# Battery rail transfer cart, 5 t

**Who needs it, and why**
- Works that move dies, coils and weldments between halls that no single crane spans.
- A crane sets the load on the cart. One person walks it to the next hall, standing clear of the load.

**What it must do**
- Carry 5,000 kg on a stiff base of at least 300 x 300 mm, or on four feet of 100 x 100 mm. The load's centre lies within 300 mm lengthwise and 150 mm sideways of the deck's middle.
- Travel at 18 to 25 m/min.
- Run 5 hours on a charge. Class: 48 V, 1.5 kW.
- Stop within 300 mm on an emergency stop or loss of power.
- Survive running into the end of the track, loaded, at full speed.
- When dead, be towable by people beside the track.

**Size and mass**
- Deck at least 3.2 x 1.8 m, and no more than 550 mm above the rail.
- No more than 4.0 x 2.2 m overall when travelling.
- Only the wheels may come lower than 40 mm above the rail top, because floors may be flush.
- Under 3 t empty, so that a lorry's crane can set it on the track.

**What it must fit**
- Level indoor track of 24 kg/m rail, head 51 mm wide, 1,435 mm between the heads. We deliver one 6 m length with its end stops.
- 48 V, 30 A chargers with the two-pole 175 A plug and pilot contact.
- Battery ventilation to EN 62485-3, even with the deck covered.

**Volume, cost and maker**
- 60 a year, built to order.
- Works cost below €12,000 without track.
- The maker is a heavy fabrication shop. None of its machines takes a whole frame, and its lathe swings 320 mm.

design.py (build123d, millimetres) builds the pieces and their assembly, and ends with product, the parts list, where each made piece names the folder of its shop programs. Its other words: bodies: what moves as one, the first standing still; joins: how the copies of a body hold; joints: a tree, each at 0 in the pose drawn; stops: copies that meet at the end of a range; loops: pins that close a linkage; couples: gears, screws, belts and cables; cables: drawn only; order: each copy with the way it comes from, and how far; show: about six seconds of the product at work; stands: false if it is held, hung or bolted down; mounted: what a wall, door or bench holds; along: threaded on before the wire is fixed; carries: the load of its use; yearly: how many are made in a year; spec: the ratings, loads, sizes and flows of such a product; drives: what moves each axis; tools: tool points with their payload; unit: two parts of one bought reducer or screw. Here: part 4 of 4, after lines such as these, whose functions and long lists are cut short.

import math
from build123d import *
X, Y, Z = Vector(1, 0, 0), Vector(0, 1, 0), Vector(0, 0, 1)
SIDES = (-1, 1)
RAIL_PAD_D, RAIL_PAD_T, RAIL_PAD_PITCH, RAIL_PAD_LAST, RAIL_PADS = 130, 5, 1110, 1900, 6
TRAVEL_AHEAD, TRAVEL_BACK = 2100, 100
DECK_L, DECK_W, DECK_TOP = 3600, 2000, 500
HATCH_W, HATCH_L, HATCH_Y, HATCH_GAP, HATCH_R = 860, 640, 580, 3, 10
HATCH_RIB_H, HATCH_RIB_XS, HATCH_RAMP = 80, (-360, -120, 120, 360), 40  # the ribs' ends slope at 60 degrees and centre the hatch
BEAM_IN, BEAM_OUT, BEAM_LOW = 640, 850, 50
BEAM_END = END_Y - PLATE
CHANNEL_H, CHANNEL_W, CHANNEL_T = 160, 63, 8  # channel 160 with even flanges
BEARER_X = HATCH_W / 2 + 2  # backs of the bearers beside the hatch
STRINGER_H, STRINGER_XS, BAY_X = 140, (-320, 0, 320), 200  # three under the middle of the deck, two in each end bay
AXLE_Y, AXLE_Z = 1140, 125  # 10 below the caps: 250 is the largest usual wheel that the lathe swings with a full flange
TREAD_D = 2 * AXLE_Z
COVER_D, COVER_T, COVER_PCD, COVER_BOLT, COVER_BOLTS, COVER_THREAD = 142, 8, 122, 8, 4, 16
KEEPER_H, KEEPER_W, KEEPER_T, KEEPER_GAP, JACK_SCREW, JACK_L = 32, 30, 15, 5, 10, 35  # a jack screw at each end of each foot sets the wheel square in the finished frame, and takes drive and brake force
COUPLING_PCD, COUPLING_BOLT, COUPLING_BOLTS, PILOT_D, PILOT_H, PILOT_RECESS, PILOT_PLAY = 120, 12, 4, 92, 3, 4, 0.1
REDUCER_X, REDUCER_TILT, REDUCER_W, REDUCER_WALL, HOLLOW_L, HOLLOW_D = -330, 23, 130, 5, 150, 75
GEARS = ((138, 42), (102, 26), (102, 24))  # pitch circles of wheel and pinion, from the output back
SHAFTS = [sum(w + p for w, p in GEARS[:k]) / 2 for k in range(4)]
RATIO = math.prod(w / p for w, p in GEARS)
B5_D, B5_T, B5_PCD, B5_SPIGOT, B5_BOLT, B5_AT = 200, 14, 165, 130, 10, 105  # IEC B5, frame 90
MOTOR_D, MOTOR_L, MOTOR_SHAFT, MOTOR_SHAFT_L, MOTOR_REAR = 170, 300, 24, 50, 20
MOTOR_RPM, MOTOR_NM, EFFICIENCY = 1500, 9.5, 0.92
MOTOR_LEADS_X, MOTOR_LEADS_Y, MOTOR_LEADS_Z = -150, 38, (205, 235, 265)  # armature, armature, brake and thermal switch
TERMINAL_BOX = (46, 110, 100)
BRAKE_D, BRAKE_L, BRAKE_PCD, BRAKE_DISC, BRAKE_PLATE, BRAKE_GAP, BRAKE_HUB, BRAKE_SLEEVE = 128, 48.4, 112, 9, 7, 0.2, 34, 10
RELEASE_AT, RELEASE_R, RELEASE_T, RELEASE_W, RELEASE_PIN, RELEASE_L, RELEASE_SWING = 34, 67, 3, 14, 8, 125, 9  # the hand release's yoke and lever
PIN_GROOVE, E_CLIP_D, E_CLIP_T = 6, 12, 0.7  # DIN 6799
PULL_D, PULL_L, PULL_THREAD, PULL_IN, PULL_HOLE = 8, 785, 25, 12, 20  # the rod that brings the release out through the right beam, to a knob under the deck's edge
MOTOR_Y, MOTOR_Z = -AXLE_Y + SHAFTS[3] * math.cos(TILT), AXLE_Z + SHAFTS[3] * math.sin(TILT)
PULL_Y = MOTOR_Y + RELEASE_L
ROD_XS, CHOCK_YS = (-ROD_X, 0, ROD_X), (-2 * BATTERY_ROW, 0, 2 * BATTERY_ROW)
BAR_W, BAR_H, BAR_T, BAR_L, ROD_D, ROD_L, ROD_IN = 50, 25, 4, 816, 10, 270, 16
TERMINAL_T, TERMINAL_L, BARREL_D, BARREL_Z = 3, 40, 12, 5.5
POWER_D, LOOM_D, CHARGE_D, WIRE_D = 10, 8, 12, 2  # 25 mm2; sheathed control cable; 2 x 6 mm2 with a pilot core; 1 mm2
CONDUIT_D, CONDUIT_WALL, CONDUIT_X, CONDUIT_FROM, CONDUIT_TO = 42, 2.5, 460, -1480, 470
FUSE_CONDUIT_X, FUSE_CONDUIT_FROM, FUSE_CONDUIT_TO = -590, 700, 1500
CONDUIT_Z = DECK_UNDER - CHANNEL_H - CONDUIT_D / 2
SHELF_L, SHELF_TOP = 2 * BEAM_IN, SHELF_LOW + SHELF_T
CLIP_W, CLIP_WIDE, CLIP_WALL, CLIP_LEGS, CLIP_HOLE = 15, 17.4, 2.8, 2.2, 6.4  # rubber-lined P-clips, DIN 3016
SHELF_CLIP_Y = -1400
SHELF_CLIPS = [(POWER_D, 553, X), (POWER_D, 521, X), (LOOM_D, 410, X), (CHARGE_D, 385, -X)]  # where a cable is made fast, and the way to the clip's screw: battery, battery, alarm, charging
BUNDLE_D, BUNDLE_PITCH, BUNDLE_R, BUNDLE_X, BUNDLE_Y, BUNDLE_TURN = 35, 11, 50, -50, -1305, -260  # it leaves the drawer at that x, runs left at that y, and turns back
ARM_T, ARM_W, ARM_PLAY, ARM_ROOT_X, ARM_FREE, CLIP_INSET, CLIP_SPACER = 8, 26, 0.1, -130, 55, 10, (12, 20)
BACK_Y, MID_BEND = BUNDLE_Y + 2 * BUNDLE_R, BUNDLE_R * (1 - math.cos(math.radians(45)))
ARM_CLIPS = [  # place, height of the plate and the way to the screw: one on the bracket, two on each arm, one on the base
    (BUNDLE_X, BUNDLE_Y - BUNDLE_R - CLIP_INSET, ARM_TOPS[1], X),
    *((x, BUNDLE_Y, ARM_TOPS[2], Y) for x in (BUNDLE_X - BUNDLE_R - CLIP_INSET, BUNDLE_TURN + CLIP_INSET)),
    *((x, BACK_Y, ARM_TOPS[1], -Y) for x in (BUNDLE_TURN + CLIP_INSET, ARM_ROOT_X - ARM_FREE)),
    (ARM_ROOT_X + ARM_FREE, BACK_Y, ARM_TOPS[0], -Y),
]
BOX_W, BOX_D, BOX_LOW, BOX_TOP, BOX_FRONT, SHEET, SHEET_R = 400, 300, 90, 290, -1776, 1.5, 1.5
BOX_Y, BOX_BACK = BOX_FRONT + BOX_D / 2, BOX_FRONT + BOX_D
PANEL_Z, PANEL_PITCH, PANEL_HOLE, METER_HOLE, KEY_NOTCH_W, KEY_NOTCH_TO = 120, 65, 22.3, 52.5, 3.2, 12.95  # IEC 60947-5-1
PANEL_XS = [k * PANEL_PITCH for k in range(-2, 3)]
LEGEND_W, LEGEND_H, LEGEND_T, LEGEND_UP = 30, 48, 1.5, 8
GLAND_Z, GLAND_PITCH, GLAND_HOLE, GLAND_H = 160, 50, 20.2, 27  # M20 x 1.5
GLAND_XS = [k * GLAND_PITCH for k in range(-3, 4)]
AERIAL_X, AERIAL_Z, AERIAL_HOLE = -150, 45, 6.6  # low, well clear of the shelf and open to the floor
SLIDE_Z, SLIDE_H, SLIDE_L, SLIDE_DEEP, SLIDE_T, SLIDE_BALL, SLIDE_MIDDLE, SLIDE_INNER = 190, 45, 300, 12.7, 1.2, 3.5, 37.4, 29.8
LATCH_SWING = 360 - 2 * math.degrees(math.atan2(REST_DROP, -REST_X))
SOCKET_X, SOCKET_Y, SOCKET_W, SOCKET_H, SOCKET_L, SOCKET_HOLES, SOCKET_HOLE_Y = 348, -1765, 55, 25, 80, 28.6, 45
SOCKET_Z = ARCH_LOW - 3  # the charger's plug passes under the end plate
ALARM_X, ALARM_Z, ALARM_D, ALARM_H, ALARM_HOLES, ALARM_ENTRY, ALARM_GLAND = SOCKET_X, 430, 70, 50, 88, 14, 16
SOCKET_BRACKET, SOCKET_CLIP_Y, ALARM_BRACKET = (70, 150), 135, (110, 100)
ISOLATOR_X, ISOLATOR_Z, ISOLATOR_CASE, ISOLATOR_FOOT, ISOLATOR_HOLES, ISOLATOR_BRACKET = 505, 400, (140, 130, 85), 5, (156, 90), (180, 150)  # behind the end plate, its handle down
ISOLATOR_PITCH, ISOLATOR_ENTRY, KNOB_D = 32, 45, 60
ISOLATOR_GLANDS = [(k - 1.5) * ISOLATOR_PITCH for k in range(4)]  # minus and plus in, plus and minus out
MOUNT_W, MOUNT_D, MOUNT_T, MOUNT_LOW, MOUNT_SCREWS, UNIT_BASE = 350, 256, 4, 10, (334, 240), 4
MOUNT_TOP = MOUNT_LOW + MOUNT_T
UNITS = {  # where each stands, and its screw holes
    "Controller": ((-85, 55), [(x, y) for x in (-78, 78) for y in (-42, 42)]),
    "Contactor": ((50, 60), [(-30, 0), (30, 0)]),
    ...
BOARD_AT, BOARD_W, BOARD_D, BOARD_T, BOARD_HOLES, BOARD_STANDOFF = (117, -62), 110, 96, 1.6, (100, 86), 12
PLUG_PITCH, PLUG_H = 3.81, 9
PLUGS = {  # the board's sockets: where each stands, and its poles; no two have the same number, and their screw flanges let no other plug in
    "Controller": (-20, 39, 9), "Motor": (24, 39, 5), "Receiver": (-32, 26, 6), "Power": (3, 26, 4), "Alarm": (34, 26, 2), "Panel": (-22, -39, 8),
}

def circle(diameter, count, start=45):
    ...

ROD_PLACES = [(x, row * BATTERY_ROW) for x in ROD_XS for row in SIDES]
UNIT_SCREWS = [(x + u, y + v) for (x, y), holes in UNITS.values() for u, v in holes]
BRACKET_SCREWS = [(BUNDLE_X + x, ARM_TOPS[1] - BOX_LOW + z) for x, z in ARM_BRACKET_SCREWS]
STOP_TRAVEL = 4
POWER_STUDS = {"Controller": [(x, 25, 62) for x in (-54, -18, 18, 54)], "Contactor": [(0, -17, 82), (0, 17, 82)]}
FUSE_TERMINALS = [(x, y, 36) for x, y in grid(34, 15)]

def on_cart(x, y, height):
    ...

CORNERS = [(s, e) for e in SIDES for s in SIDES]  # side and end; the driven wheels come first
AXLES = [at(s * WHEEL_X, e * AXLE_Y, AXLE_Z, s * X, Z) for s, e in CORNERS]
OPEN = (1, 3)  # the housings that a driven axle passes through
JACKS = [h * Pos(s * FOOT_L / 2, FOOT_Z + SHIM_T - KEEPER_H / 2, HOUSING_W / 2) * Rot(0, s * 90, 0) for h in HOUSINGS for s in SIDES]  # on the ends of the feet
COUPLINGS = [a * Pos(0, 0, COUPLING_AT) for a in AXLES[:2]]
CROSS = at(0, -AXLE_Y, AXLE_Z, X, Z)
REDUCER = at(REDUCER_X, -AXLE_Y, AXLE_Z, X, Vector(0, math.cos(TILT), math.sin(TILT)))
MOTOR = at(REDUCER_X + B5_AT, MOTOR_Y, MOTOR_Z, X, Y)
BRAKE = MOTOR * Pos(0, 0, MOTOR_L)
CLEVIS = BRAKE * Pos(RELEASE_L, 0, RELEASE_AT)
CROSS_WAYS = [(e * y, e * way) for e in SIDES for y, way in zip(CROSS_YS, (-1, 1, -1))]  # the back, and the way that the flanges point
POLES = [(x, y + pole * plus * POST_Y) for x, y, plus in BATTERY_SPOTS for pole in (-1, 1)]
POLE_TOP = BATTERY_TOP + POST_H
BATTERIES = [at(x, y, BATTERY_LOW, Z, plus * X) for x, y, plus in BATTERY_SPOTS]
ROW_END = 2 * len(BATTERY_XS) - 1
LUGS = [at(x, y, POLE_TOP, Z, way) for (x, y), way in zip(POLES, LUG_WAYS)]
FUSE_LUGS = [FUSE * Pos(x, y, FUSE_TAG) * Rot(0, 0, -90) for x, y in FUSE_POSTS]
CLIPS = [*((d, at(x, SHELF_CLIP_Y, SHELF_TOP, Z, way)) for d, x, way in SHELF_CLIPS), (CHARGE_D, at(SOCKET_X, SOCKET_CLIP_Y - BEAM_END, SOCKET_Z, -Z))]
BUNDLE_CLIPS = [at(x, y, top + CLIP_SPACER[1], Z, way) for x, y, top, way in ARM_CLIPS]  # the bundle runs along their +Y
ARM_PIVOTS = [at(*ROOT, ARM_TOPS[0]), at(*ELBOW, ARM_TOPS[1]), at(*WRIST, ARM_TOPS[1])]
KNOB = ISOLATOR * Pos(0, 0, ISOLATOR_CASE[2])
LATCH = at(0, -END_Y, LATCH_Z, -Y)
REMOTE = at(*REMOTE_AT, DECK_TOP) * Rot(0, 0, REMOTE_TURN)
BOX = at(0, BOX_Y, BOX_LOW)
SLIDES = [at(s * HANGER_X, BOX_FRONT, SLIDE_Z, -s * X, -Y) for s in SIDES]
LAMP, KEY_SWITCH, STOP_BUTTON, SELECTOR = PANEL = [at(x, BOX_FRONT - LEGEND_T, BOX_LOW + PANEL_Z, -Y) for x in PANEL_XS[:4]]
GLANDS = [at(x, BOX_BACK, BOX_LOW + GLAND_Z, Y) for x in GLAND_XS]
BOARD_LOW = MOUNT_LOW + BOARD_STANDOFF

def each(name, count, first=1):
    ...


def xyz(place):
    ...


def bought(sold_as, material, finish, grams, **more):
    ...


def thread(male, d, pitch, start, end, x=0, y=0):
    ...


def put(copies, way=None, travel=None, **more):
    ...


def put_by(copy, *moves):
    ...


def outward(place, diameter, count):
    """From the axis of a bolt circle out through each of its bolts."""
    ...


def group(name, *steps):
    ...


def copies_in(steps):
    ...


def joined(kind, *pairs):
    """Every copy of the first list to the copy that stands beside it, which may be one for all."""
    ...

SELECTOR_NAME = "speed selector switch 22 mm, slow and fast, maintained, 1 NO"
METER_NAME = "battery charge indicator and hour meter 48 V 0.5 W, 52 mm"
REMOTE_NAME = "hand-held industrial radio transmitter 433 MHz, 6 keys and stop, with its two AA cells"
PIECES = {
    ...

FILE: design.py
    "Selector contacts": bought(SELECTOR_NAME, "PA6", "grey plastic", 20),
    "Battery meter": bought(METER_NAME, "ABS", "black plastic", 70, threads=[thread(True, 52, 1.5, 0, -20)]),
    "Meter nut": bought("ring nut M52 x 1.5 of a panel meter", "ABS", "black plastic", 8, threads=[thread(False, 52, 1.5, -SHEET, -SHEET - 8)]),
    "Transmitter back": bought(REMOTE_NAME, "PA6-GF30", "#1c1c1e plastic", 170),
    "Transmitter front": bought(REMOTE_NAME, "PA6-GF30", "#e2431c plastic", 70),
    "Transmitter key": bought(REMOTE_NAME, "ABS", "#e6e6e2 plastic", 1),
    "Transmitter stop": bought(REMOTE_NAME, "ABS", "#a8161a plastic", 3),
    "Transmitter bumper": bought(REMOTE_NAME, "TPE", "#1c1c1e plastic", 2),
    # The cover, foot, coupling, motor, brake, slide, hanger, clip, arm, socket, alarm, isolator, holder and latch screws are bought pre-coated with threadlocker (DIN 267-27), which these names can't say
    **{name: {"bought": sold_as} for name, sold_as in {  # class 8.8; the coupling screws 10.9
        "Cover bolt": "ISO4017 M8x20", "Foot bolt": "ISO4017 M16x50", "Foot washer": "ISO7089 M16", "Coupling screw": "ISO4762 M12x25", "Shelf nut": "CLINCH M6", "Clip screw": "ISO4762 M6x10",
        "Torque bolt": "ISO4017 M16x100", "Torque washer": "ISO7089 M16", "Torque nut": "ISO7040 M16", "Motor bolt": "ISO4017 M10x30", "Brake screw": "ISO4762 M6x60",
        "Tie rod": f"ROD M{ROD_D}x{ROD_L}", "Rod washer": "ISO7089 M10", "Rod nut": "ISO7040 M10", "Jam nut": "ISO4032 M10", "Fuse bolt": "ISO4017 M8x20", "Holder screw": "ISO4762 M6x16", "Isolator screw": "ISO4762 M6x16",
        "Pole washer": "ISO7089 M8", "Pole bolt": "ISO4017 M8x16", "Socket screw": "ISO4762 M6x35", "Alarm screw": "ISO4762 M6x16",
        "Lid nut": "CLINCH M4", "Lid washer": "NYLON M4", "Lid screw": "ISO7380 M4x10", "Hanger washer": "ISO7089 M4", "Hanger screw": "ISO7380 M4x8", "Slide screw": "ISO7380 M4x5",
        "Plate standoff": f"STANDOFF M4x{MOUNT_LOW}", "Board standoff": f"STANDOFF M3x{BOARD_STANDOFF}", "Plate screw": "ISO7045 M4x8", "Unit screw": "ISO7045 M4x8", "Board screw": "ISO7045 M3x6",
        "Jack screw": f"ISO4017 M{JACK_SCREW}x{JACK_L}", "Jack nut": f"ISO4032 M{JACK_SCREW}", "Release nut": f"ISO4032 M{PULL_D}", "Pin clip": f"DIN6799 {PIN_GROOVE}",
        "Arm washer": "ISO7089 M8", "Spacer screw": "ISO4762 M6x30", "Bracket screw": "ISO4762 M6x10",
        "Latch washer": "ISO7089 M8", "Rest washer": "ISO7089 M4", "Latch rest": "ISO4762 M4x10"}.items()},
}

# Which copy stands where
OUTER_WEBS, INNER_WEBS = ["Outer web-1", "Right outer web-1"], ["Inner web-1", "Right inner web-1"]
CROSS_MEMBERS, BULKHEADS, KEEPERS = each("Cross member", 4) + each("Vented cross member", 2), each("Bulkhead", 8), each("Keeper", len(JACKS))
AXLE_COPIES = each("Drive axle", 2) + each("Idle axle", 2)
COVER_COPIES = ["Blind cover-1", "Seal cover-1", "Blind cover-2", "Seal cover-2", *each("Blind cover", 4, 3)]
REDUCER_COPIES = [f"Reducer {part}-1" for part in ("case", "output", "slow layshaft", "fast layshaft", "input")]
TRANSMITTER = ["Transmitter back-1", "Transmitter front-1", *each("Transmitter key", 6), "Transmitter stop-1", *each("Transmitter bumper", 2)]
HATCH_RIBS = each("Hatch rib", len(HATCH_RIB_XS))
HATCH_COPIES = ["Hatch-1", *HATCH_RIBS, "Hatch bar-1"]
STRINGERS, BEARERS = each("Middle stringer", len(STRINGER_XS)) + each("End stringer", 4), each("Hatch bearer", 2) + each("Deck bearer", 2)
SHELF_NUT_COPIES, CLIP_SCREWS = each("Shelf nut", len(SHELF_CLIPS)), each("Clip screw", len(CLIPS))
END_PLATES = ["Control end plate-1", "End plate-1"]
TRAY_RIBS, CHOCKS, RODS = each("Tray rib", len(ROD_XS)), each("Battery chock", 2 * len(CHOCK_YS)), len(ROD_PLACES)
SHELF_CLIP_COPIES = [*each("Power cable clip", 2), "Alarm cable clip-1", "Charging cable clip-1"]


def twice(copies):
    return [copy for copy in copies for _ in SIDES]


def by_side(copies, count):
    return [copy for copy in copies for _ in range(count)]


WELDS = joined(  # MAG fillets; the rails are preheated, and the box is TIG welded
    "weld",
    (each("Rail pad", 2 * RAIL_PADS), by_side(each("Rail", 2), RAIL_PADS)), (each("Rail stop", 4), each("Rail", 2) * 2), (each("Buffer plate", 4), each("Rail stop", 4)),
    (OUTER_WEBS + INNER_WEBS + END_PLATES + CROSS_MEMBERS + BEARERS + STRINGERS + each("Skirt", 2) + each("Outrigger", 12) + each("Hanger", 2) + each("Torque bracket", 2), "Deck-1"),
    *[(plates, webs * 2) for webs in (OUTER_WEBS, INNER_WEBS) for plates in (each("Seat plate", 4), each("Seat rib", 4), each("Nose plate", 4), twice(END_PLATES), each("Bottom flange", 2))],
    (BULKHEADS, by_side(OUTER_WEBS, 4)), (BULKHEADS, by_side(INNER_WEBS, 4)), (each("Seat rib", 4), each("Seat plate", 4)),
    (each("Seat plate", 4), [BULKHEADS[k] for k in (0, 4, 3, 7)]), (twice(each("Bottom flange", 2)), [BULKHEADS[k] for k in (0, 3, 4, 7)]),
    *[(CROSS_MEMBERS, web) for web in INNER_WEBS], (each("Outrigger", 12), by_side(OUTER_WEBS, 6)), (each("Outrigger", 12), by_side(each("Skirt", 2), 6)),
    (twice(END_PLATES), each("Skirt", 2) * 2), (each("Wheel pad", 4), OUTER_WEBS * 2), (each("Cap boss", 4), each("Wheel pad", 4)), (each("Lifting lug", 4), OUTER_WEBS * 2),
    *[([*each("Hatch bearer", 2), "Battery tray-1"], member) for member in CROSS_MEMBERS[3:5]],
    (each("Hatch ledge", 2), each("Hatch bearer", 2)), (["Fuse pad-1"], "Inner web-1"), (KEEPERS, by_side(each("Seat plate", 4), 4)), (TRAY_RIBS + CHOCKS, "Battery tray-1"),
    *[(CROSS_MEMBERS[:2], bearer) for bearer in BEARERS[2:]], *[(each("Middle stringer", 3), CROSS_MEMBERS[k]) for k in (0, 3)],
    (twice(each("End stringer", 4)), [CROSS_MEMBERS[k] for k in (1, 2, 1, 2, 4, 5, 4, 5)]),
    (each("Hanger", 2, 3), "Cross member-3"), (each("Torque bracket", 2), "Cross member-2"), (["Socket bracket-1", "Alarm bracket-1", "Isolator bracket-1"], "Control end plate-1"),
    (CROSS_MEMBERS[:4], "Conduit-1"), (CROSS_MEMBERS[4:], "Fuse conduit-1"), ([*INNER_WEBS, "Arm base-1"], "Cable shelf-1"), ([*HATCH_RIBS, "Hatch bar-1"], "Hatch-1"), (HATCH_RIBS[1:3], "Hatch bar-1"), (each("Box side", 2), "Box body-1"),
)
PRESSED = joined(
    "press",
    (each("Wheel", 4), AXLE_COPIES), (each("Bearing inner ring", 8), twice(AXLE_COPIES)), (each("Wheel seal", 8), each("Bearing housing", 8)), (each("Cover seal", 2), each("Seal cover", 2)),
    (each("Axle coupling", 2), each("Drive axle", 2)), (["Shaft flange-1", "Shaft coupling-1"], "Cross shaft-1"), (["Torque bush-1"], "Reducer case-1"),
    (each("Conduit bush", 4), twice(["Conduit-1", "Fuse conduit-1"])), (["Rod guide-1"], "Right outer web-1"),
    (each("Lid nut", 4), twice(each("Box side", 2))), (each("Plate standoff", 4), "Box body-1"), (each("Board standoff", 4), "Mounting plate-1"), (SHELF_NUT_COPIES, "Cable shelf-1"),
)
OTHER_JOINS = [
    *joined("snap", (each("Axle cap", 4), each("Cap boss", 4))),
    *joined("clamp", (["Fuse boot-1"], "Fuse holder-1")),
    *joined("linked", (["Key switch lock-1", "Spare key-1"], "Key ring-1")),
    *joined("glue", (["Lid gasket-1"], "Box lid-1"), (each("Battery mat", 4), "Battery tray-1"), (each("Bar pad", 4), each("Battery bar", 2) * 2)),
    *joined("rests", (["Transmitter back-1"], "Deck-1")),
]


def wheel_unit(k):
    """Axle, wheel and both bearings of one corner, built on the bench."""
    out = CORNERS[k][0] * X
    steps = [put(AXLE_COPIES[k]), put(f"Wheel key-{k + 1}", Z, 30), put(f"Wheel-{k + 1}", out, 160)]
    for n, way in ((2 * k + 1, out), (2 * k + 2, -out)):
        driven = n - 1 in OPEN
        travel = 240 if driven else 70
        steps += [put(f"Bearing housing-{n}", way, travel), put(f"Wheel seal-{n}", way, travel), put([f"Bearing inner ring-{n}", f"Bearing outer ring-{n}"], way, travel), put(f"Circlip-{n}", way, travel),
                  put(f"@sealed cover {k + 1}" if driven else COVER_COPIES[n - 1], way, travel), put(each("Cover bolt", COVER_BOLTS, COVER_BOLTS * (n - 1) + 1), way, 30)]
        if driven:
            steps += [put(f"Coupling key-{k + 1}", Z, 30), put(f"Axle coupling-{k + 1}", way, 90)]
    return group(f"wheel unit {k + 1}", *steps, put(f"Grease nipple-{2 * k + 2}", -out, 20))


def beam(k):
    """One box beam: its diaphragms are welded to the inner web, then the outer web closes it."""
    out, ends = SIDES[k] * X, (k + 1, k + 3)
    return group(f"beam {k + 1}", put(INNER_WEBS[k]), put(BULKHEADS[4 * k:4 * k + 4] + [f"Nose plate-{n}" for n in ends], out, 60), *[put(f"@seat {n}", out, 200) for n in ends],
                 put([f"Seat rib-{n}" for n in ends], out, 200), put(OUTER_WEBS[k], out, 60), put(f"Bottom flange-{k + 1}", -Z, 60))


def clipped(first, count=1):
    """The steps that stand so many of the bundle's clips on their spacers."""
    return [put(each(name, count, first), Z, 50) for name in ("Clip spacer", "Bundle clip", "Spacer screw")]


FRAME_STEPS = [  # welded upside down on the deck
    put("Deck-1"), put("@beam 1", -Z, 460), put("@beam 2", -Z, 460),
    put(STRINGERS, -Z, 460), *[put_by(member, -way * CHANNEL_W * Y, -460 * Z) for member, (_, way) in zip(CROSS_MEMBERS, CROSS_WAYS)], put(END_PLATES, -Z, 460),
    put("@left bearer", -Z, 460), put("@right bearer", -Z, 460), put_by("Fuse pad-1", 20 * X, -300 * Z), put(BEARERS[2:] + each("Outrigger", 12) + each("Hanger", 4) + each("Torque bracket", 2) + ["Alarm bracket-1"], -Z, 460),
    put(each("Skirt", 2) + ["Conduit-1", "Fuse conduit-1", "Socket bracket-1", "Isolator bracket-1"], -Z, 460), put("@tray", -Z, 460), put("@shelf", -Z, 460),
    *[put([f"{name}-{k + 1 + n}" for name in names for n in (0, 2)], s * X, 200) for k, s in enumerate(SIDES) for names in (("Wheel pad", "Lifting lug"), ("Cap boss",))],
]
DRIVE_STEPS = [
    group("motor", put(["Motor stator-1", "Motor rotor-1"]), put(["Motor key-1", "Brake key-1"], Y, 120), put(["Brake disc-1", "Brake plate-1", "Brake body-1", "Brake lever-1"], X, 60), put(each("Brake screw", 3), X, 70),
          put("Release clevis-1", X, 30), put("Clevis pin-1", Z, 25), put("Pin clip-1", -Y, 12)),
    group("driven wheelset", put("Cross shaft-1"), put("Reducer key-1", Z, 30), put(REDUCER_COPIES, -X, 300), put("Circlip-9", -X, 100), put("Torque bush-1", -X, 80), put(each("Coupling key", 2, 3), Z, 30),
          put("Shaft flange-1", -X, 90), put(["Shaft coupling-1", "Coupling sleeve-1"], X, 90), put("@motor", X, 70),
          *[put_by(f"Motor bolt-{n + 1}", 32 * X, 80 * way) for n, way in enumerate(outward(MOTOR, B5_PCD, 4))], *[put(f"@wheel unit {k + 1}", s * X, 40) for k, s in enumerate(SIDES)],
          *[put_by(f"Coupling screw-{COUPLING_BOLTS * k + n + 1}", 42 * s * X, 130 * way) for k, s in enumerate(SIDES) for n, way in enumerate(outward(COUPLINGS[k], COUPLING_PCD, COUPLING_BOLTS))]),
]
BOX_STEPS = [
    put("Box body-1"), put(each("Plate standoff", 4), -Z, 15),
    *[step for k, s in enumerate(SIDES) for step in (put(f"@box side {k + 1}", s * X, 40), put([f"Slide {part} rail-{k + 1}" for part in ("frame", "middle", "box")], s * X, 20))],
    *[put_by(f"Slide screw-{3 * k + n + 1}", -40 * s * X, 120 * Z) for k, s in enumerate(SIDES) for n in range(3)],
    put("Arm bracket-1", Y, 20), *[put_by(screw, -30 * Y, 150 * Z) for screw in each("Bracket screw", len(BRACKET_SCREWS))], put("@mounting plate", Z, 220), put(each("Plate screw", 4), Z, 20),
    put(each("Cable gland", len(GLANDS)) + ["Aerial-1"], Y, 20), put(each("Gland nut", len(GLANDS)) + ["Aerial nut-1"], -Y, 15), *clipped(1),
    *[put([f"Legend holder-{k}", f"Legend card-{k}"], -Y, 10) for k in range(1, 5)],
    put(["Lamp body-1", "Lamp lens-1"], -Y, 60), put(["Key switch head-1", "Key switch lock-1", "Key ring-1", "Spare key-1"], -Y, 30), put(["Emergency stop body-1", "Emergency stop head-1"], -Y, 30),
    put(["Selector head-1", "Selector handle-1"], -Y, 30), put("Battery meter-1", -Y, 70), put(each("Panel nut", 4) + ["Meter nut-1"], Y, 55),
    put(["Key switch contacts-1", "Emergency stop contacts-1", "Selector contacts-1"], Y, 15),
    put("@lid", Z, 40), put(each("Lid washer", 4), Z, 20), put(each("Lid screw", 4), Z, 20),
]
BOX_GROUPS = [
    *[group(f"box side {k + 1}", put(f"Box side-{k + 1}"), put(each("Lid nut", 2, 2 * k + 1), -Z, 10)) for k in range(2)],
    group("mounting plate", put("Mounting plate-1"), put(each("Board standoff", 4), -Z, 20), put([*(f"{name}-1" for name in UNITS), "Relay board-1"], Z, 100), put(each("Unit screw", len(UNIT_SCREWS)) + each("Board screw", 4), Z, 100)),
    group("lid", put("Box lid-1"), put("Lid gasket-1", -Z, 20), put(each("Lid spacer", 4), -Z, 20)),
    group("control box", *BOX_STEPS),
]
FUSE_STACK = ["Battery fuse-1", *(copy for name in ("Cable lug", "Pole washer", "Pole spring washer") for copy in each(name, 2, len(LUGS) + 1)), *each("Fuse bolt", 2), "Fuse boot-1"]
JACK_WAYS = [Plane(place).z_dir for place in JACKS]
CART_GROUPS = [
    *[group(f"seat {k + 1}", put(f"Seat plate-{k + 1}"), put(KEEPERS[4 * k:4 * k + 4], -Z, 40)) for k in range(4)],
    *[group(f"sealed cover {k + 1}", put(f"Seal cover-{k + 1}"), put(f"Cover seal-{k + 1}", s * X, 20)) for k, s in enumerate(SIDES)],
    *[group(f"jack {k + 1}", put(f"Jack screw-{k + 1}"), put(f"Jack nut-{k + 1}", -way, 30)) for k, way in enumerate(JACK_WAYS)],
    group("cable arm", put("Rear arm-1"), *[put(copy, Z, 30) for copy in ("Arm washer-2", "Front arm-1", "Arm pivot-2")], *clipped(2, 4)),
    beam(0), beam(1), *[wheel_unit(k) for k in range(4)], *DRIVE_STEPS, *BOX_GROUPS,
    group("hatch", put("Hatch-1"), put(HATCH_RIBS, -Z, 60), put("Hatch bar-1", -Z, 90)),
    group("shelf", put("Cable shelf-1"), put("Arm base-1", Z, 20), put(SHELF_NUT_COPIES, -Z, 30)),
    group("left bearer", put("Hatch bearer-1"), put("Hatch ledge-1", X, 30)), group("right bearer", put("Hatch bearer-2"), put("Hatch ledge-2", -X, 30)),
    group("tray", put("Battery tray-1"), put(TRAY_RIBS, Z, 330), put(CHOCKS, Z, 330)),
    *[group(f"hold-down {k}", put(f"Battery bar-{k}"), put([f"Bar pad-{k}", f"Bar pad-{k + 2}"], -Z, 20)) for k in (1, 2)],
    group("cart", *FRAME_STEPS, *[put_by(f"Conduit bush-{k + 1}", 20 * e * Y, -300 * Z) for k, e in enumerate(SIDES * 2)],
          *[put_by(copy, 20 * Z, -120 * Y, -300 * Z) for copy in SHELF_CLIP_COPIES + CLIP_SCREWS[:-1]],
          *[put_by(copy, 30 * Z, 200 * Y, -350 * Z) for copy in ("Arm washer-1", "@cable arm", "Arm pivot-1")], *[put_by(copy, 35 * Z, 60 * X, 200 * Y, -350 * Z) for copy in copies_in(clipped(6))],
          put(each("Foot shim", 8), -Z, 200), put("@driven wheelset", -Z, 400), put("@wheel unit 3", -Z, 300), put("@wheel unit 4", -Z, 300), put(each("Foot washer", 16), -Z, 200), put(each("Foot bolt", 16), -Z, 220),
          *[put_by(f"@jack {k + 1}", 22 * way, -200 * Z) for k, way in enumerate(JACK_WAYS)],
          put(each("Torque washer", 4), -Z, 60), put("Torque bolt-1", -X, 120), put("Torque nut-1", X, 32),
          put("Rod guide-1", X, 20), put_by("Release nut-1", 10 * X, -200 * Z), put("Release rod-1", X, PULL_L), put("Release nut-2", X, 30), put("Release knob-1", X, 30),
          *[put([f"{name}-{n}" for n in numbers], s * X, 60) for k, s in enumerate(SIDES) for name, numbers in (("Grease nipple", (2 * k + 1, 2 * k + 5)), ("Axle cap", (k + 1, k + 3)))],
          put_by("Alarm-1", -20 * Z, 150 * Y, -300 * Z), put(each("Alarm screw", 2), -Z, 200), put(["Isolator-1", "Isolator handle-1"], -Z, 200), put(each("Isolator screw", 4), -Z, 200),
          put(["Charging socket-1", "Charging cable clip-2"], -Z, 60), put(each("Socket screw", 2) + CLIP_SCREWS[-1:], -Z, 120),
          put("@control box", -Y, 520), *[put(each(name, 2, 2 * k + 1), s * X, 50) for k, s in enumerate(SIDES) for name in ("Hanger washer", "Hanger screw")],
          put_by("Arm washer-3", 300 * X, 30 * Z, 270 * Y, -300 * Z), put_by("Arm pivot-3", 30 * Z, 300 * X, 270 * Y, -300 * Z),
          put(["Latch washer-1", "Rest washer-1"], -Y, 30), put("Latch rest-1", -Y, 30), put("Latch-1", -Y, 30), put("Latch pivot-1", -Y, 30),
          put_by("Fuse holder-1", 30 * X, -300 * Z), *[put_by(screw, 60 * X, -300 * Z) for screw in each("Holder screw", 2)],
          put(each("Battery mat", 4) + each("Tie rod", RODS), Z, 460), put(each("Jam nut", RODS), Z, 450), put(each("Battery", len(BATTERIES)), Z, 450),
          *[put(f"@hold-down {k}", Z, 200) for k in (1, 2)], *[put(each(name, RODS), Z, 200) for name in ("Rod washer", "Rod nut")],
          *[put(each(name, len(LUGS)), Z, 200) for name in ("Cable lug", "Pole washer", "Pole spring washer", "Pole bolt", "Pole boot")],
          *[put_by(copy, 50 * X, -300 * Z) for copy in FUSE_STACK], put("@hatch", Z, 100), put(TRANSMITTER, Z, 60)),
]

TRACK_STEPS = [put(each("Rail pad", 2 * RAIL_PADS)), put(each("Rail", 2), Z, 100), put(each("Rail stop", 4), Z, 100),
               *[put(each(name, 2, 2 * k + 1), -e * Y, 50) for name in ("Buffer plate", "Buffer") for k, e in enumerate(SIDES)]]


def turning(k):
    return [AXLE_COPIES[k], f"Wheel-{k + 1}", f"Wheel key-{k + 1}", *each("Bearing inner ring", 2, 2 * k + 1), *each("Circlip", 2, 2 * k + 1)]


MOVING = {
    "driven wheels": [*turning(0), *turning(1), "Cross shaft-1", "Circlip-9", "Reducer key-1", "Reducer output-1", *each("Axle coupling", 2), "Shaft flange-1", "Shaft coupling-1", "Coupling sleeve-1", *each("Coupling key", 4), *each("Coupling screw", 8)],
    "left idle wheel": turning(2),
    "right idle wheel": turning(3),
    "slow layshaft": ["Reducer slow layshaft-1"],
    "fast layshaft": ["Reducer fast layshaft-1"],
    "rotor": ["Motor rotor-1", "Reducer input-1", "Motor key-1", "Brake key-1", "Brake disc-1"],
    "left middle rail": ["Slide middle rail-1"],
    "right middle rail": ["Slide middle rail-2"],
    "latch": ["Latch-1"],
    "isolator handle": ["Isolator handle-1"],
    "brake lever": ["Brake lever-1"],
    "release rod": ["Release rod-1", "Release clevis-1", "Clevis pin-1", "Pin clip-1", *each("Release nut", 2), "Release knob-1"],
    "rear arm": ["Rear arm-1", "Arm washer-2", "Arm pivot-2", *copies_in(clipped(4, 2))],
    "front arm": ["Front arm-1", *copies_in(clipped(2, 2))],
    "hatch": HATCH_COPIES,
    "stop button": ["Emergency stop head-1"],
    "key": ["Key switch lock-1", "Key ring-1", "Spare key-1"],
    "selector": ["Selector handle-1"],
}
MOVING["box"] = [copy for copy in copies_in(BOX_GROUPS) if copy not in sum(MOVING.values(), each("Slide frame rail", 2))] + ["Arm washer-3", "Arm pivot-3"]
CART_COPIES = [copy for copy in copies_in(CART_GROUPS) if copy not in sum(MOVING.values(), [])]


def joint(name, kind, on, moves, place, axis, **more):
    return {"name": name, "type": kind, "on": on, "moves": moves, "at": xyz(place), "axis": xyz(axis), **more}


def rounded(body, corners, d, radius=None):
    """The points of a cable of diameter d that lies on one body, through rounded corners."""
    radius = radius or 3.3 * d
    ways = [(b - a).normalized() for a, b in zip(corners, corners[1:])]
    points = [(corners[0], ways[0])]
    for corner, before, after in zip(corners[1:], ways, ways[1:]):
        reach = radius * math.tan(math.radians(before.get_angle(after)) / 2)
        points += [(corner - reach * before, before), (corner + reach * after, after)] if reach > 0.1 else [(corner, after)]
    points.append((corners[-1], ways[-1]))
    return [[body, xyz(point), xyz(way)] for point, way in points]


def cable(d, colour, corners, body="cart", radius=None, onward=()):
    return {"d": d, "finish": f"{colour} rubber", "through": [*rounded(body, corners, d, radius), *onward]}


def within(place, *points):
    return [(place * Pos(*point)).position for point in points]


def wire(d, colour, *corners):
    """A lead that stays inside the box, in the box's coordinates."""
    return cable(d, colour, within(BOX, *corners), "box")


def stud(unit, k):
    (x, y), (u, v, height) = UNITS[unit][0], POWER_STUDS[unit][k]
    return x + u, y + v, MOUNT_TOP + height


def over(point, height):
    return point[0], point[1], height


def pole(plug, k=None):
    x, y, count = PLUGS[plug]
    return BOARD_AT[0] + x + (0 if k is None else (k - (count - 1) / 2) * PLUG_PITCH), BOARD_AT[1] + y, BOARD_LOW + BOARD_T + PLUG_H


def bridge(d, colour, start, end, height):
    return wire(d, colour, start, over(start, height), over(end, height), end)


def panel_wire(terminal, plug, lane):
    """Back from a panel device, along its lane behind the panel and down to the board."""
    x, _, z = terminal
    return wire(WIRE_D, "blue", terminal, (x, lane, z), (plug[0], lane, z), (plug[0], lane, 75), over(plug, 50), plug)


STRANDS = [  # the cable of each gland: where it lies in the bundle, to the right and up, and how far behind the box it turns toward the bundle and into it
    (*[(0, 0), *circle(2 * BUNDLE_PITCH, 6, 0)][place], first, second) for place, first, second in ((4, 70, 70), (3, 52, 72), (5, 45, 86), (0, 51, 68), (6, 55, 72), (2, 59, 53), (1, 67, 67))
]


def strand(k, clip, along):
    """A point of cable k, so far along the axis of one of the bundle's clips."""
    right, up, *_ = STRANDS[k]
    return (BUNDLE_CLIPS[clip] * Pos(right, along, BUNDLE_D / 2 + CLIP_WALL + up)).position


def trailing(d, colour, k, inside, outside):
    """From a terminal in the box through a gland, along the cable arm and on into the frame."""
    right, _, first, second = STRANDS[k]
    gathered = [*within(BOX, *inside, (GLAND_XS[k], BOX_D / 2 + first, GLAND_Z)), strand(k, 0, BOX_BACK + second - ARM_CLIPS[0][1]), strand(k, 0, CLIP_INSET)]
    front, rear = ([strand(k, clip, -CLIP_INSET), strand(k, clip + 1, CLIP_INSET)] for clip in (1, 3))
    elbow = []
    for body, mouth, s in (("front arm", front[1], -1), ("rear arm", rear[0], 1)):  # a quarter of the way into the turn, from each side
        spoke = s * (BUNDLE_R - right) * Y
        elbow.append([body, xyz(mouth - spoke + spoke.rotate(Axis.Z, 45 * s)), xyz(s * X.rotate(Axis.Z, 45 * s))])
    fixed = [strand(k, 5, -CLIP_INSET), *outside]
    return cable(d, colour, gathered, "box", onward=[*rounded("front arm", front, d), *elbow, *rounded("rear arm", rear, d), *rounded("cart", fixed, d)])


LYING, LANE_PITCH, LANDING_X = SHELF_TOP + CHARGE_D / 2, 14, 220
LEAD_Y, LEAD_Z = MOTOR_Y + MOTOR_LEADS_X, MOTOR_Z + MOTOR_LEADS_Y
LEAD_XS = [REDUCER_X + B5_AT + z for z in MOTOR_LEADS_Z]
BRAKE_X, BRAKE_LEAD_Y = REDUCER_X + B5_AT + MOTOR_L + RELEASE_AT, MOTOR_Y - MOTOR_D / 2 - 25
LUG_END, LUG_LEVEL = POLES[0][0] + TERMINAL_L, POLE_TOP + BARREL_Z
CLIPPED = [SHELF_TOP + d / 2 + CLIP_WALL for d, *_ in SHELF_CLIPS]
ENTRY_Y, ENTRY_Z = (ISOLATOR_BRACKET[1] + ISOLATOR_CASE[1]) / 2 + GLAND_H - BEAM_END, ISOLATOR_Z - ISOLATOR_ENTRY
ENTRY_XS = [ISOLATOR_X + x for x in ISOLATOR_GLANDS]


def to_motor(k):
    """Out of the arm's last clip, and over the shelf's rear lip to the terminal box."""
    return [strand(k, 5, LEAD_XS[k] - ARM_CLIPS[5][0]), *(on_cart(LEAD_XS[k], y, LEAD_Z) for y in (LEAD_Y - 25, LEAD_Y))]


def over_shelf(k, *onward):
    """Out of the arm's last clip, down on the shelf, along it and forward through a clip of its own."""
    n = k - len(LEAD_XS)
    clip_x, lane = SHELF_CLIPS[n][1], BACK_Y - n * LANE_PITCH
    corners = [(LANDING_X, lane, LYING), (clip_x, lane, LYING), (clip_x, SHELF_CLIP_Y + 20, CLIPPED[n]), (clip_x, SHELF_CLIP_Y - 80, CLIPPED[n]), *onward]
    return [strand(k, 5, LEAD_XS[-1] - ARM_CLIPS[5][0]), *(on_cart(*point) for point in corners)]


def to_isolator(k, entry):
    return over_shelf(k, (ENTRY_XS[entry], ENTRY_Y + 30, ENTRY_Z), (ENTRY_XS[entry], ENTRY_Y, ENTRY_Z))


def main(colour, entry, side, end):
    """From an end pole of the battery, down under the hatch bearer and through the conduit to the isolator."""
    x, y = CONDUIT_X + side * 6, POLES[end][1]
    corners = [(LUG_END, y, LUG_LEVEL), (LUG_END + 45, y, LUG_LEVEL), (BEARER_X - 25, y, CONDUIT_Z), (x, y, CONDUIT_Z), (x, CONDUIT_FROM - 25, CONDUIT_Z), (ENTRY_XS[entry], ENTRY_Y + 25, ENTRY_Z), (ENTRY_XS[entry], ENTRY_Y, ENTRY_Z)]
    return cable(POWER_D, colour, [on_cart(*point) for point in corners])


def barrel(lug, beyond=0):
    return within(lug, (TERMINAL_L + beyond, 0, BARREL_Z))


def to_fuse(lug, side, end):
    """From the end of a row, down under the hatch bearer and through the second conduit to the fuse."""
    x, y = FUSE_CONDUIT_X + side * 6, lug.position.Y
    corners = [(25 - BEARER_X, y, CONDUIT_Z), (x, y, CONDUIT_Z), (x, FUSE_CONDUIT_TO + 25, CONDUIT_Z)]
    return cable(POWER_D, "black", [*barrel(lug), *barrel(lug, 45), *(on_cart(*point) for point in corners), *barrel(end, 25), *barrel(end)])


PLUS, MINUS = stud("Contactor", 0), stud("Controller", 2)
CHARGE_END = (GLAND_XS[6], BOX_D / 2 - 12, GLAND_Z)
TERMINAL_Y = -BOX_D / 2 - LEGEND_T + 45
PANEL_TERMINALS = [*((PANEL_XS[0] + 6 * s, TERMINAL_Y - 3, PANEL_Z) for s in SIDES), *((x, TERMINAL_Y, PANEL_Z + 15 * s) for x in PANEL_XS[1:4] for s in SIDES)]  # lamp, key, stop, selector
(CONVERTER_X, CONVERTER_Y), (CONTACTOR_X, CONTACTOR_Y), (RECEIVER_X, RECEIVER_Y), (CONTROLLER_X, CONTROLLER_Y) = (UNITS[name][0] for name in ("Converter", "Contactor", "Receiver", "Controller"))
CONTROL_OUT, CHARGE_OUT, CONTROL_IN, CHARGE_IN = ((UNITS["Fuse block"][0][0] + x, UNITS["Fuse block"][0][1] + y, MOUNT_TOP + z) for x, y, z in FUSE_TERMINALS)
CONVERTER_IN = [(CONVERTER_X + 15 - 8 * k, CONVERTER_Y + 28, MOUNT_TOP + 26) for k in range(2)]
METER_TERMINALS = [(PANEL_XS[4] + 10 * s, 51 - BOX_D / 2, PANEL_Z) for s in (1, -1)]
SIGNALS, PILOT, PRECHARGE = ((CONTROLLER_X + 40 + x, CONTROLLER_Y - 30, MOUNT_TOP + 58) for x in (0, -12, -7))
COLOURS = ("red", "black")

# 48 V, 100 A: eight 6 V blocks in series, with the fuse between the two rows > 25 mm2 pair in the conduit > isolator > contactor > controller > 25 mm2 pair > motor.
#   With the isolator off, the drawer, its cables and the charging socket are dead. Both poles are insulated from the frame, and the controller stops the cart at 42 V.
#   The motor is rated 38 A. The controller gives 76 A for 10 s at most, and ramps down when the motor's thermal switch opens.
# 48 V, 30 A: charging socket > 6 mm2 pair > 40 A fuse > the battery's side of the contactor. The charger's plug ties the pilot core to minus, which inhibits the controller.
# 48 V, 3 A: the battery's side of the contactor > 5 A fuse > meter, converter and the controller's logic and pre-charge input.
# 24 V, 2.4 A: converter > 3.15 A fuse on the relay board > key switch (lamp) > emergency stop (receiver) > receiver's stop relay > the controller's enable and both its outputs, so any of the three cuts drive and brake coil.
#   The stop button also takes the receiver's supply: after it is twisted out, nothing moves until the transmitter's start key is pressed and both direction keys are let go.
#   The controller charges its capacitors, checks that the contactor isn't welded, and only then closes it (0.4 A).
#   The receiver's forward and reverse outputs pull two interlocked relays, which signal the controller; the selector sets its fast input.
#   The controller releases the brake (1.25 A, with the alarm's 0.2 A) only while it drives the motor, and closes it after the 1.5 s ramp, on any fault or inhibit, and if the coil's lead breaks.
#   The hand release has no lock: a dead cart is towed with its knob held out, and the brake closes when the knob is let go.
#   Both coils are quenched at 30 V, so that they drop out quickly. The cart has no encoder: it is driven by sight, and the track's buffers take it loaded at full speed.
CABLES = [
    *[trailing(POWER_D, "orange", k, [stud("Controller", k), (GLAND_XS[k], stud("Controller", k)[1], GLAND_Z)], to_motor(k)) for k in range(2)],
    trailing(LOOM_D, "grey", 2, [pole("Motor"), over(pole("Motor"), 125), (GLAND_XS[2], pole("Motor")[1], 125), (GLAND_XS[2], 90, 125), (GLAND_XS[2], 125, GLAND_Z)], to_motor(2)),
    cable(6, "grey", [on_cart(LEAD_XS[1] + TERMINAL_BOX[2] / 2, BRAKE_LEAD_Y, LEAD_Z), on_cart(BRAKE_X, BRAKE_LEAD_Y, LEAD_Z), on_cart(BRAKE_X, MOTOR_Y - math.sqrt((BRAKE_D / 2) ** 2 - MOTOR_LEADS_Y ** 2), LEAD_Z)]),
    trailing(POWER_D, "black", 3, [MINUS, over(MINUS, GLAND_Z), (GLAND_XS[3], MINUS[1], GLAND_Z)], to_isolator(3, 3)),
    trailing(POWER_D, "red", 4, [PLUS, over(PLUS, GLAND_Z)], to_isolator(4, 2)),
    trailing(LOOM_D, "grey", 5, [pole("Alarm"), (166, pole("Alarm")[1], 100), (166, 20, GLAND_Z), (GLAND_XS[5], 80, GLAND_Z)],
             over_shelf(5, (ALARM_X, -1620, ALARM_Z - ALARM_ENTRY), (ALARM_X, ALARM_BRACKET[1] / 2 - BEAM_END + ALARM_D / 2 + ALARM_GLAND, ALARM_Z - ALARM_ENTRY))),
    trailing(CHARGE_D, "black", 6, [CHARGE_END],
             over_shelf(6, *((SOCKET_X, y - BEAM_END, SOCKET_Z - CHARGE_D / 2 - CLIP_WALL) for y in (SOCKET_CLIP_Y + 40, SOCKET_CLIP_Y - 15)), (SOCKET_X, SOCKET_Y + SOCKET_L, SOCKET_Z - SOCKET_H / 2))),
    main("black", 0, -1, 0), main("red", 1, 1, -1),
    *[cable(POWER_D, "black", barrel(LUGS[k]) + barrel(LUGS[k + 1])) for k in range(1, len(LUGS) - 1, 2) if k != ROW_END],
    *[to_fuse(*ends) for ends in zip(LUGS[ROW_END:], SIDES, reversed(FUSE_LUGS))],
    wire(4, "red", CHARGE_END, (CHARGE_END[0], 122, GLAND_Z), (CHARGE_END[0], 130, 100), over(CHARGE_OUT, 100), CHARGE_OUT),
    wire(4, "red", CHARGE_IN, over(CHARGE_IN, 70), (95, CHARGE_IN[1], 70), (95, PLUS[1], PLUS[2] - 5), (PLUS[0] + 7, PLUS[1], PLUS[2] - 5)),
    wire(4, "black", CHARGE_END, (CHARGE_END[0], 118, GLAND_Z), (120, 135, 125), (MINUS[0], 135, MINUS[2] - 5), (MINUS[0], MINUS[1] + 7, MINUS[2] - 5)),
    wire(WIRE_D, "white", CHARGE_END, (CHARGE_END[0], 130, GLAND_Z), (CHARGE_END[0] - 20, 126, 112), (-10, 126, 112), (-10, 45, 96), (PILOT[0], 45, 96), over(PILOT, 96), PILOT),
    bridge(POWER_D, "red", stud("Contactor", 1), stud("Controller", 3), 135),
    wire(WIRE_D, "red", (PLUS[0] + 7, PLUS[1], PLUS[2] - 9), (82, PLUS[1], PLUS[2] - 9), (82, CONTROL_IN[1], 60), over(CONTROL_IN, 60), CONTROL_IN),
    wire(WIRE_D, "red", CONTROL_OUT, over(CONTROL_OUT, 62), (12, CONTROL_OUT[1], 62), (12, -15, 50), (CONVERTER_IN[0][0], -15, 50), over(CONVERTER_IN[0], 50), CONVERTER_IN[0]),
    wire(WIRE_D, "red", CONTROL_OUT, over(CONTROL_OUT, 72), (20, CONTROL_OUT[1], 86), (20, -45, 100), (METER_TERMINALS[0][0], -55, 130), (METER_TERMINALS[0][0], -80, PANEL_Z), METER_TERMINALS[0]),
    wire(WIRE_D, "red", CONTROL_OUT, over(CONTROL_OUT, 67), (0, CONTROL_OUT[1], 67), (0, 40, 86), (PRECHARGE[0], 40, 86), over(PRECHARGE, 86), PRECHARGE),
    wire(WIRE_D, "black", (MINUS[0], MINUS[1] - 7, MINUS[2] - 3), (MINUS[0], 55, MINUS[2]), (5, 55, MINUS[2]), (5, CONVERTER_IN[1][1], 66), over(CONVERTER_IN[1], 66), CONVERTER_IN[1]),
    wire(WIRE_D, "black", (MINUS[0], MINUS[1] - 7, MINUS[2] - 6), (MINUS[0], 62, MINUS[2] - 4), (9, 62, MINUS[2] - 4), (9, -52, 90), (METER_TERMINALS[1][0], -60, PANEL_Z), METER_TERMINALS[1]),
    *[bridge(WIRE_D, colour, (CONVERTER_X + 15 - 8 * k, CONVERTER_Y - 28, MOUNT_TOP + 26), pole("Power", k), 60 + 3 * k) for k, colour in enumerate(COLOURS)],
    *[wire(WIRE_D, colour, pole("Power", k + 2), over(pole("Power", k + 2), 68 + 3 * k), (pole("Power", k + 2)[0], -5, 68 + 3 * k), (CONTACTOR_X - 8 * s, 5, MOUNT_TOP + 45), (CONTACTOR_X - 8 * s, CONTACTOR_Y - 35, MOUNT_TOP + 45)) for k, (s, colour) in enumerate(zip(SIDES, COLOURS))],
    bridge(LOOM_D, "grey", pole("Controller"), SIGNALS, 105),
    bridge(LOOM_D, "grey", pole("Receiver"), (RECEIVER_X + 50, RECEIVER_Y + 15, MOUNT_TOP + 63), 112),
    wire(3, "black", (RECEIVER_X - 50, RECEIVER_Y + 22, MOUNT_TOP + 63), (RECEIVER_X - 50, RECEIVER_Y + 22, 100), (AERIAL_X - 20, 0, 100), (AERIAL_X - 20, 95, AERIAL_Z), (AERIAL_X, 120, AERIAL_Z), (AERIAL_X, BOX_D / 2 - 9, AERIAL_Z)),
    *[panel_wire(terminal, pole("Panel", k), -70 - 2.5 * k) for k, terminal in enumerate(PANEL_TERMINALS)],
    cable(4, "black", within(REMOTE, (-75, -5, 26), (-92, -5, 24), (-98, 30, 4), (-62, 52, 2), (-20, 46, 2), (-24, 76, 2), (-80, 66, 2), (-104, 20, 8), (-94, -14, 20), (-75, 5, 20)), radius=12),  # the transmitter's lanyard
]

PAYLOAD = 5000
AXLE_NM, AXLE_RPM = MOTOR_NM * RATIO * EFFICIENCY, MOTOR_RPM / RATIO
SPEED = round(AXLE_RPM * math.pi * TREAD_D / 60)
PULL = 100 * math.floor(AXLE_NM / AXLE_Z * 10)
RUN_OUT, RUN_BACK = 1500, 500
STAGES = [-wheel / pinion for wheel, pinion in GEARS]

product = {
    "name": "Battery rail transfer cart",
    "yearly": 60,
    "pieces": PIECES,
    "bodies": {"track": copies_in(TRACK_STEPS), "cart": CART_COPIES, **MOVING},
    "joins": WELDS + PRESSED + OTHER_JOINS,
    "joints": [
        joint("travel", "slide", "track", "cart", on_cart(0, 0, 0), Y, range=[-TRAVEL_AHEAD, TRAVEL_BACK], lifts_off=True),  # the cart rolls as far as rails are laid; one length is drawn
        joint("drive axle", "hinge", "cart", "driven wheels", CROSS, X),
        joint("left idle axle", "hinge", "cart", "left idle wheel", AXLES[2], X),
        joint("right idle axle", "hinge", "cart", "right idle wheel", AXLES[3], X),
        joint("slow layshaft", "hinge", "cart", "slow layshaft", REDUCER * Pos(SHAFTS[1], 0), X),
        joint("fast layshaft", "hinge", "cart", "fast layshaft", REDUCER * Pos(SHAFTS[2], 0), X),
        joint("motor", "hinge", "cart", "rotor", MOTOR, X),
        joint("right slide", "slide", "cart", "right middle rail", SLIDES[1], -Y, range=[0, SLIDE_L / 2]),
        joint("drawer", "slide", "right middle rail", "box", SLIDES[1], -Y, range=[0, SLIDE_L / 2], after={"right slide": SLIDE_L / 2, "left slide": SLIDE_L / 2}),
        joint("left slide", "slide", "cart", "left middle rail", SLIDES[0], -Y, range=[0, SLIDE_L / 2]),  # the box draws this rail out with the right one
        joint("latch", "hinge", "cart", "latch", LATCH, Y, range=[0, round(LATCH_SWING, 1)], holds_by="hand"),  # at 270 it hangs in front of the lid by its weight, and keeps the drawer in
        joint("hatch", "slide", "cart", "hatch", on_cart(0, HATCH_Y, DECK_TOP), Z, range=[0, 100], loose=True),  # a crane lifts it right off
        joint("emergency stop", "slide", "box", "stop button", STOP_BUTTON, Y, range=[0, STOP_TRAVEL], holds_by=["Emergency stop body-1", "Emergency stop head-1"]),
        joint("power", "hinge", "box", "key", KEY_SWITCH, Y, range=[0, 90], holds_by=["Key switch head-1", "Key switch lock-1"]),
        joint("speed", "hinge", "box", "selector", SELECTOR, Y, range=[-90, 0], holds_by=["Selector head-1", "Selector handle-1"]),
        joint("isolator", "hinge", "cart", "isolator handle", KNOB, Z, range=[0, 90], holds_by=["Isolator-1", "Isolator handle-1"]),
        joint("brake release", "hinge", "cart", "brake lever", BRAKE * Pos(0, 0, RELEASE_AT), Z, range=[-RELEASE_SWING, 0], holds_by="hand"),
        joint("release rod", "slide", "cart", "release rod", on_cart(BEAM_OUT, PULL_Y, MOTOR_Z), X),
        joint("arm root", "hinge", "cart", "rear arm", ARM_PIVOTS[0], Z),
        joint("arm elbow", "hinge", "rear arm", "front arm", ARM_PIVOTS[1], Z),
    ],
    "loops": [
        {"between": ["brake lever", "release rod"], "at": xyz(CLEVIS), "axis": xyz(Z), "type": "slot", "along": xyz(Y)},
        {"between": ["front arm", "box"], "at": xyz(ARM_PIVOTS[2]), "axis": xyz(Z)},
    ],
    "stops": [
        {"joint": "travel", "at": -TRAVEL_AHEAD, "between": ["Control end plate-1", "Buffer-1"]},
        {"joint": "travel", "at": TRAVEL_BACK, "between": ["End plate-1", "Buffer-3"]},
        {"joint": "right slide", "at": SLIDE_L / 2, "between": ["Slide middle rail-2", "Slide frame rail-2"]},
        {"joint": "drawer", "at": SLIDE_L / 2, "between": ["Slide box rail-2", "Slide middle rail-2"]},
        *[{"joint": "latch", "at": angle, "between": ["Latch-1", "Latch rest-1"]} for angle in (0, round(LATCH_SWING, 1))],
    ],
    "couples": [  # listed from the travel back to the motor, against the flow of power; the cart's weight presses the wheels on the rails
        {"follows": "drive axle", "drive": "travel", "between": ["Wheel-1", "Rail-1"], "friction": True},
        {"follows": "left idle axle", "drive": "travel", "between": ["Wheel-3", "Rail-1"], "friction": True},
        {"follows": "right idle axle", "drive": "travel", "between": ["Wheel-4", "Rail-2"], "friction": True},
        {"follows": "slow layshaft", "drive": "drive axle", "ratio": STAGES[0], "between": ["Reducer slow layshaft-1", "Reducer output-1"], "unit": True},
        {"follows": "fast layshaft", "drive": "slow layshaft", "ratio": STAGES[1], "between": ["Reducer fast layshaft-1", "Reducer slow layshaft-1"], "unit": True},
        {"follows": "motor", "drive": "fast layshaft", "ratio": STAGES[2], "between": ["Reducer input-1", "Reducer fast layshaft-1"], "unit": True},
    ],
    "drives": [{"joint": "travel", "by": ["Motor stator-1", "Motor rotor-1"], "rated": PULL, "peak": 2 * PULL, "speed": SPEED, "brake": True}],
    "tools": [{"on": "Deck-1", "at": xyz(on_cart(0, 0, DECK_TOP)), "payload_kg": PAYLOAD}],
    "carries": [{"on": ["Deck-1"], "newtons": PAYLOAD * 9.81}],  # spread over 300 x 300 at least, or on four feet of 100 x 100; more than 1.5 t on one point dents the plate
    "cables": CABLES,
    "order": [*TRACK_STEPS, *CART_GROUPS, put("@cart", Z, 300)],
    "show": [
        {"move": {"latch": 270, "power": 90}, "seconds": 0.6},
        {"light": True, "seconds": 0.2},
        {"move": {"travel": -RUN_OUT}, "seconds": round(RUN_OUT / SPEED, 1), "steady": True},
        {"move": {"travel": -RUN_OUT}, "seconds": 0.3},
        {"move": {"travel": RUN_BACK - RUN_OUT}, "seconds": round(RUN_BACK / SPEED, 1), "steady": True},
    ],
    "stands": False,
    "mounted": each("Rail pad", 2 * RAIL_PADS),  # the floor holds them and the gauge; its grout and rail clamps belong to the building
    "spec": {
        "grams": 2750000,
        "volts": 48, "watts": 1500, "run_hours": 5,
        "loads": [{"joint": "drive axle", "newton_metres": round(2 * AXLE_NM)}, {"on": "Lifting lug-1", "newtons": 16000, "way": [0, 0, 1]}],
    },
}
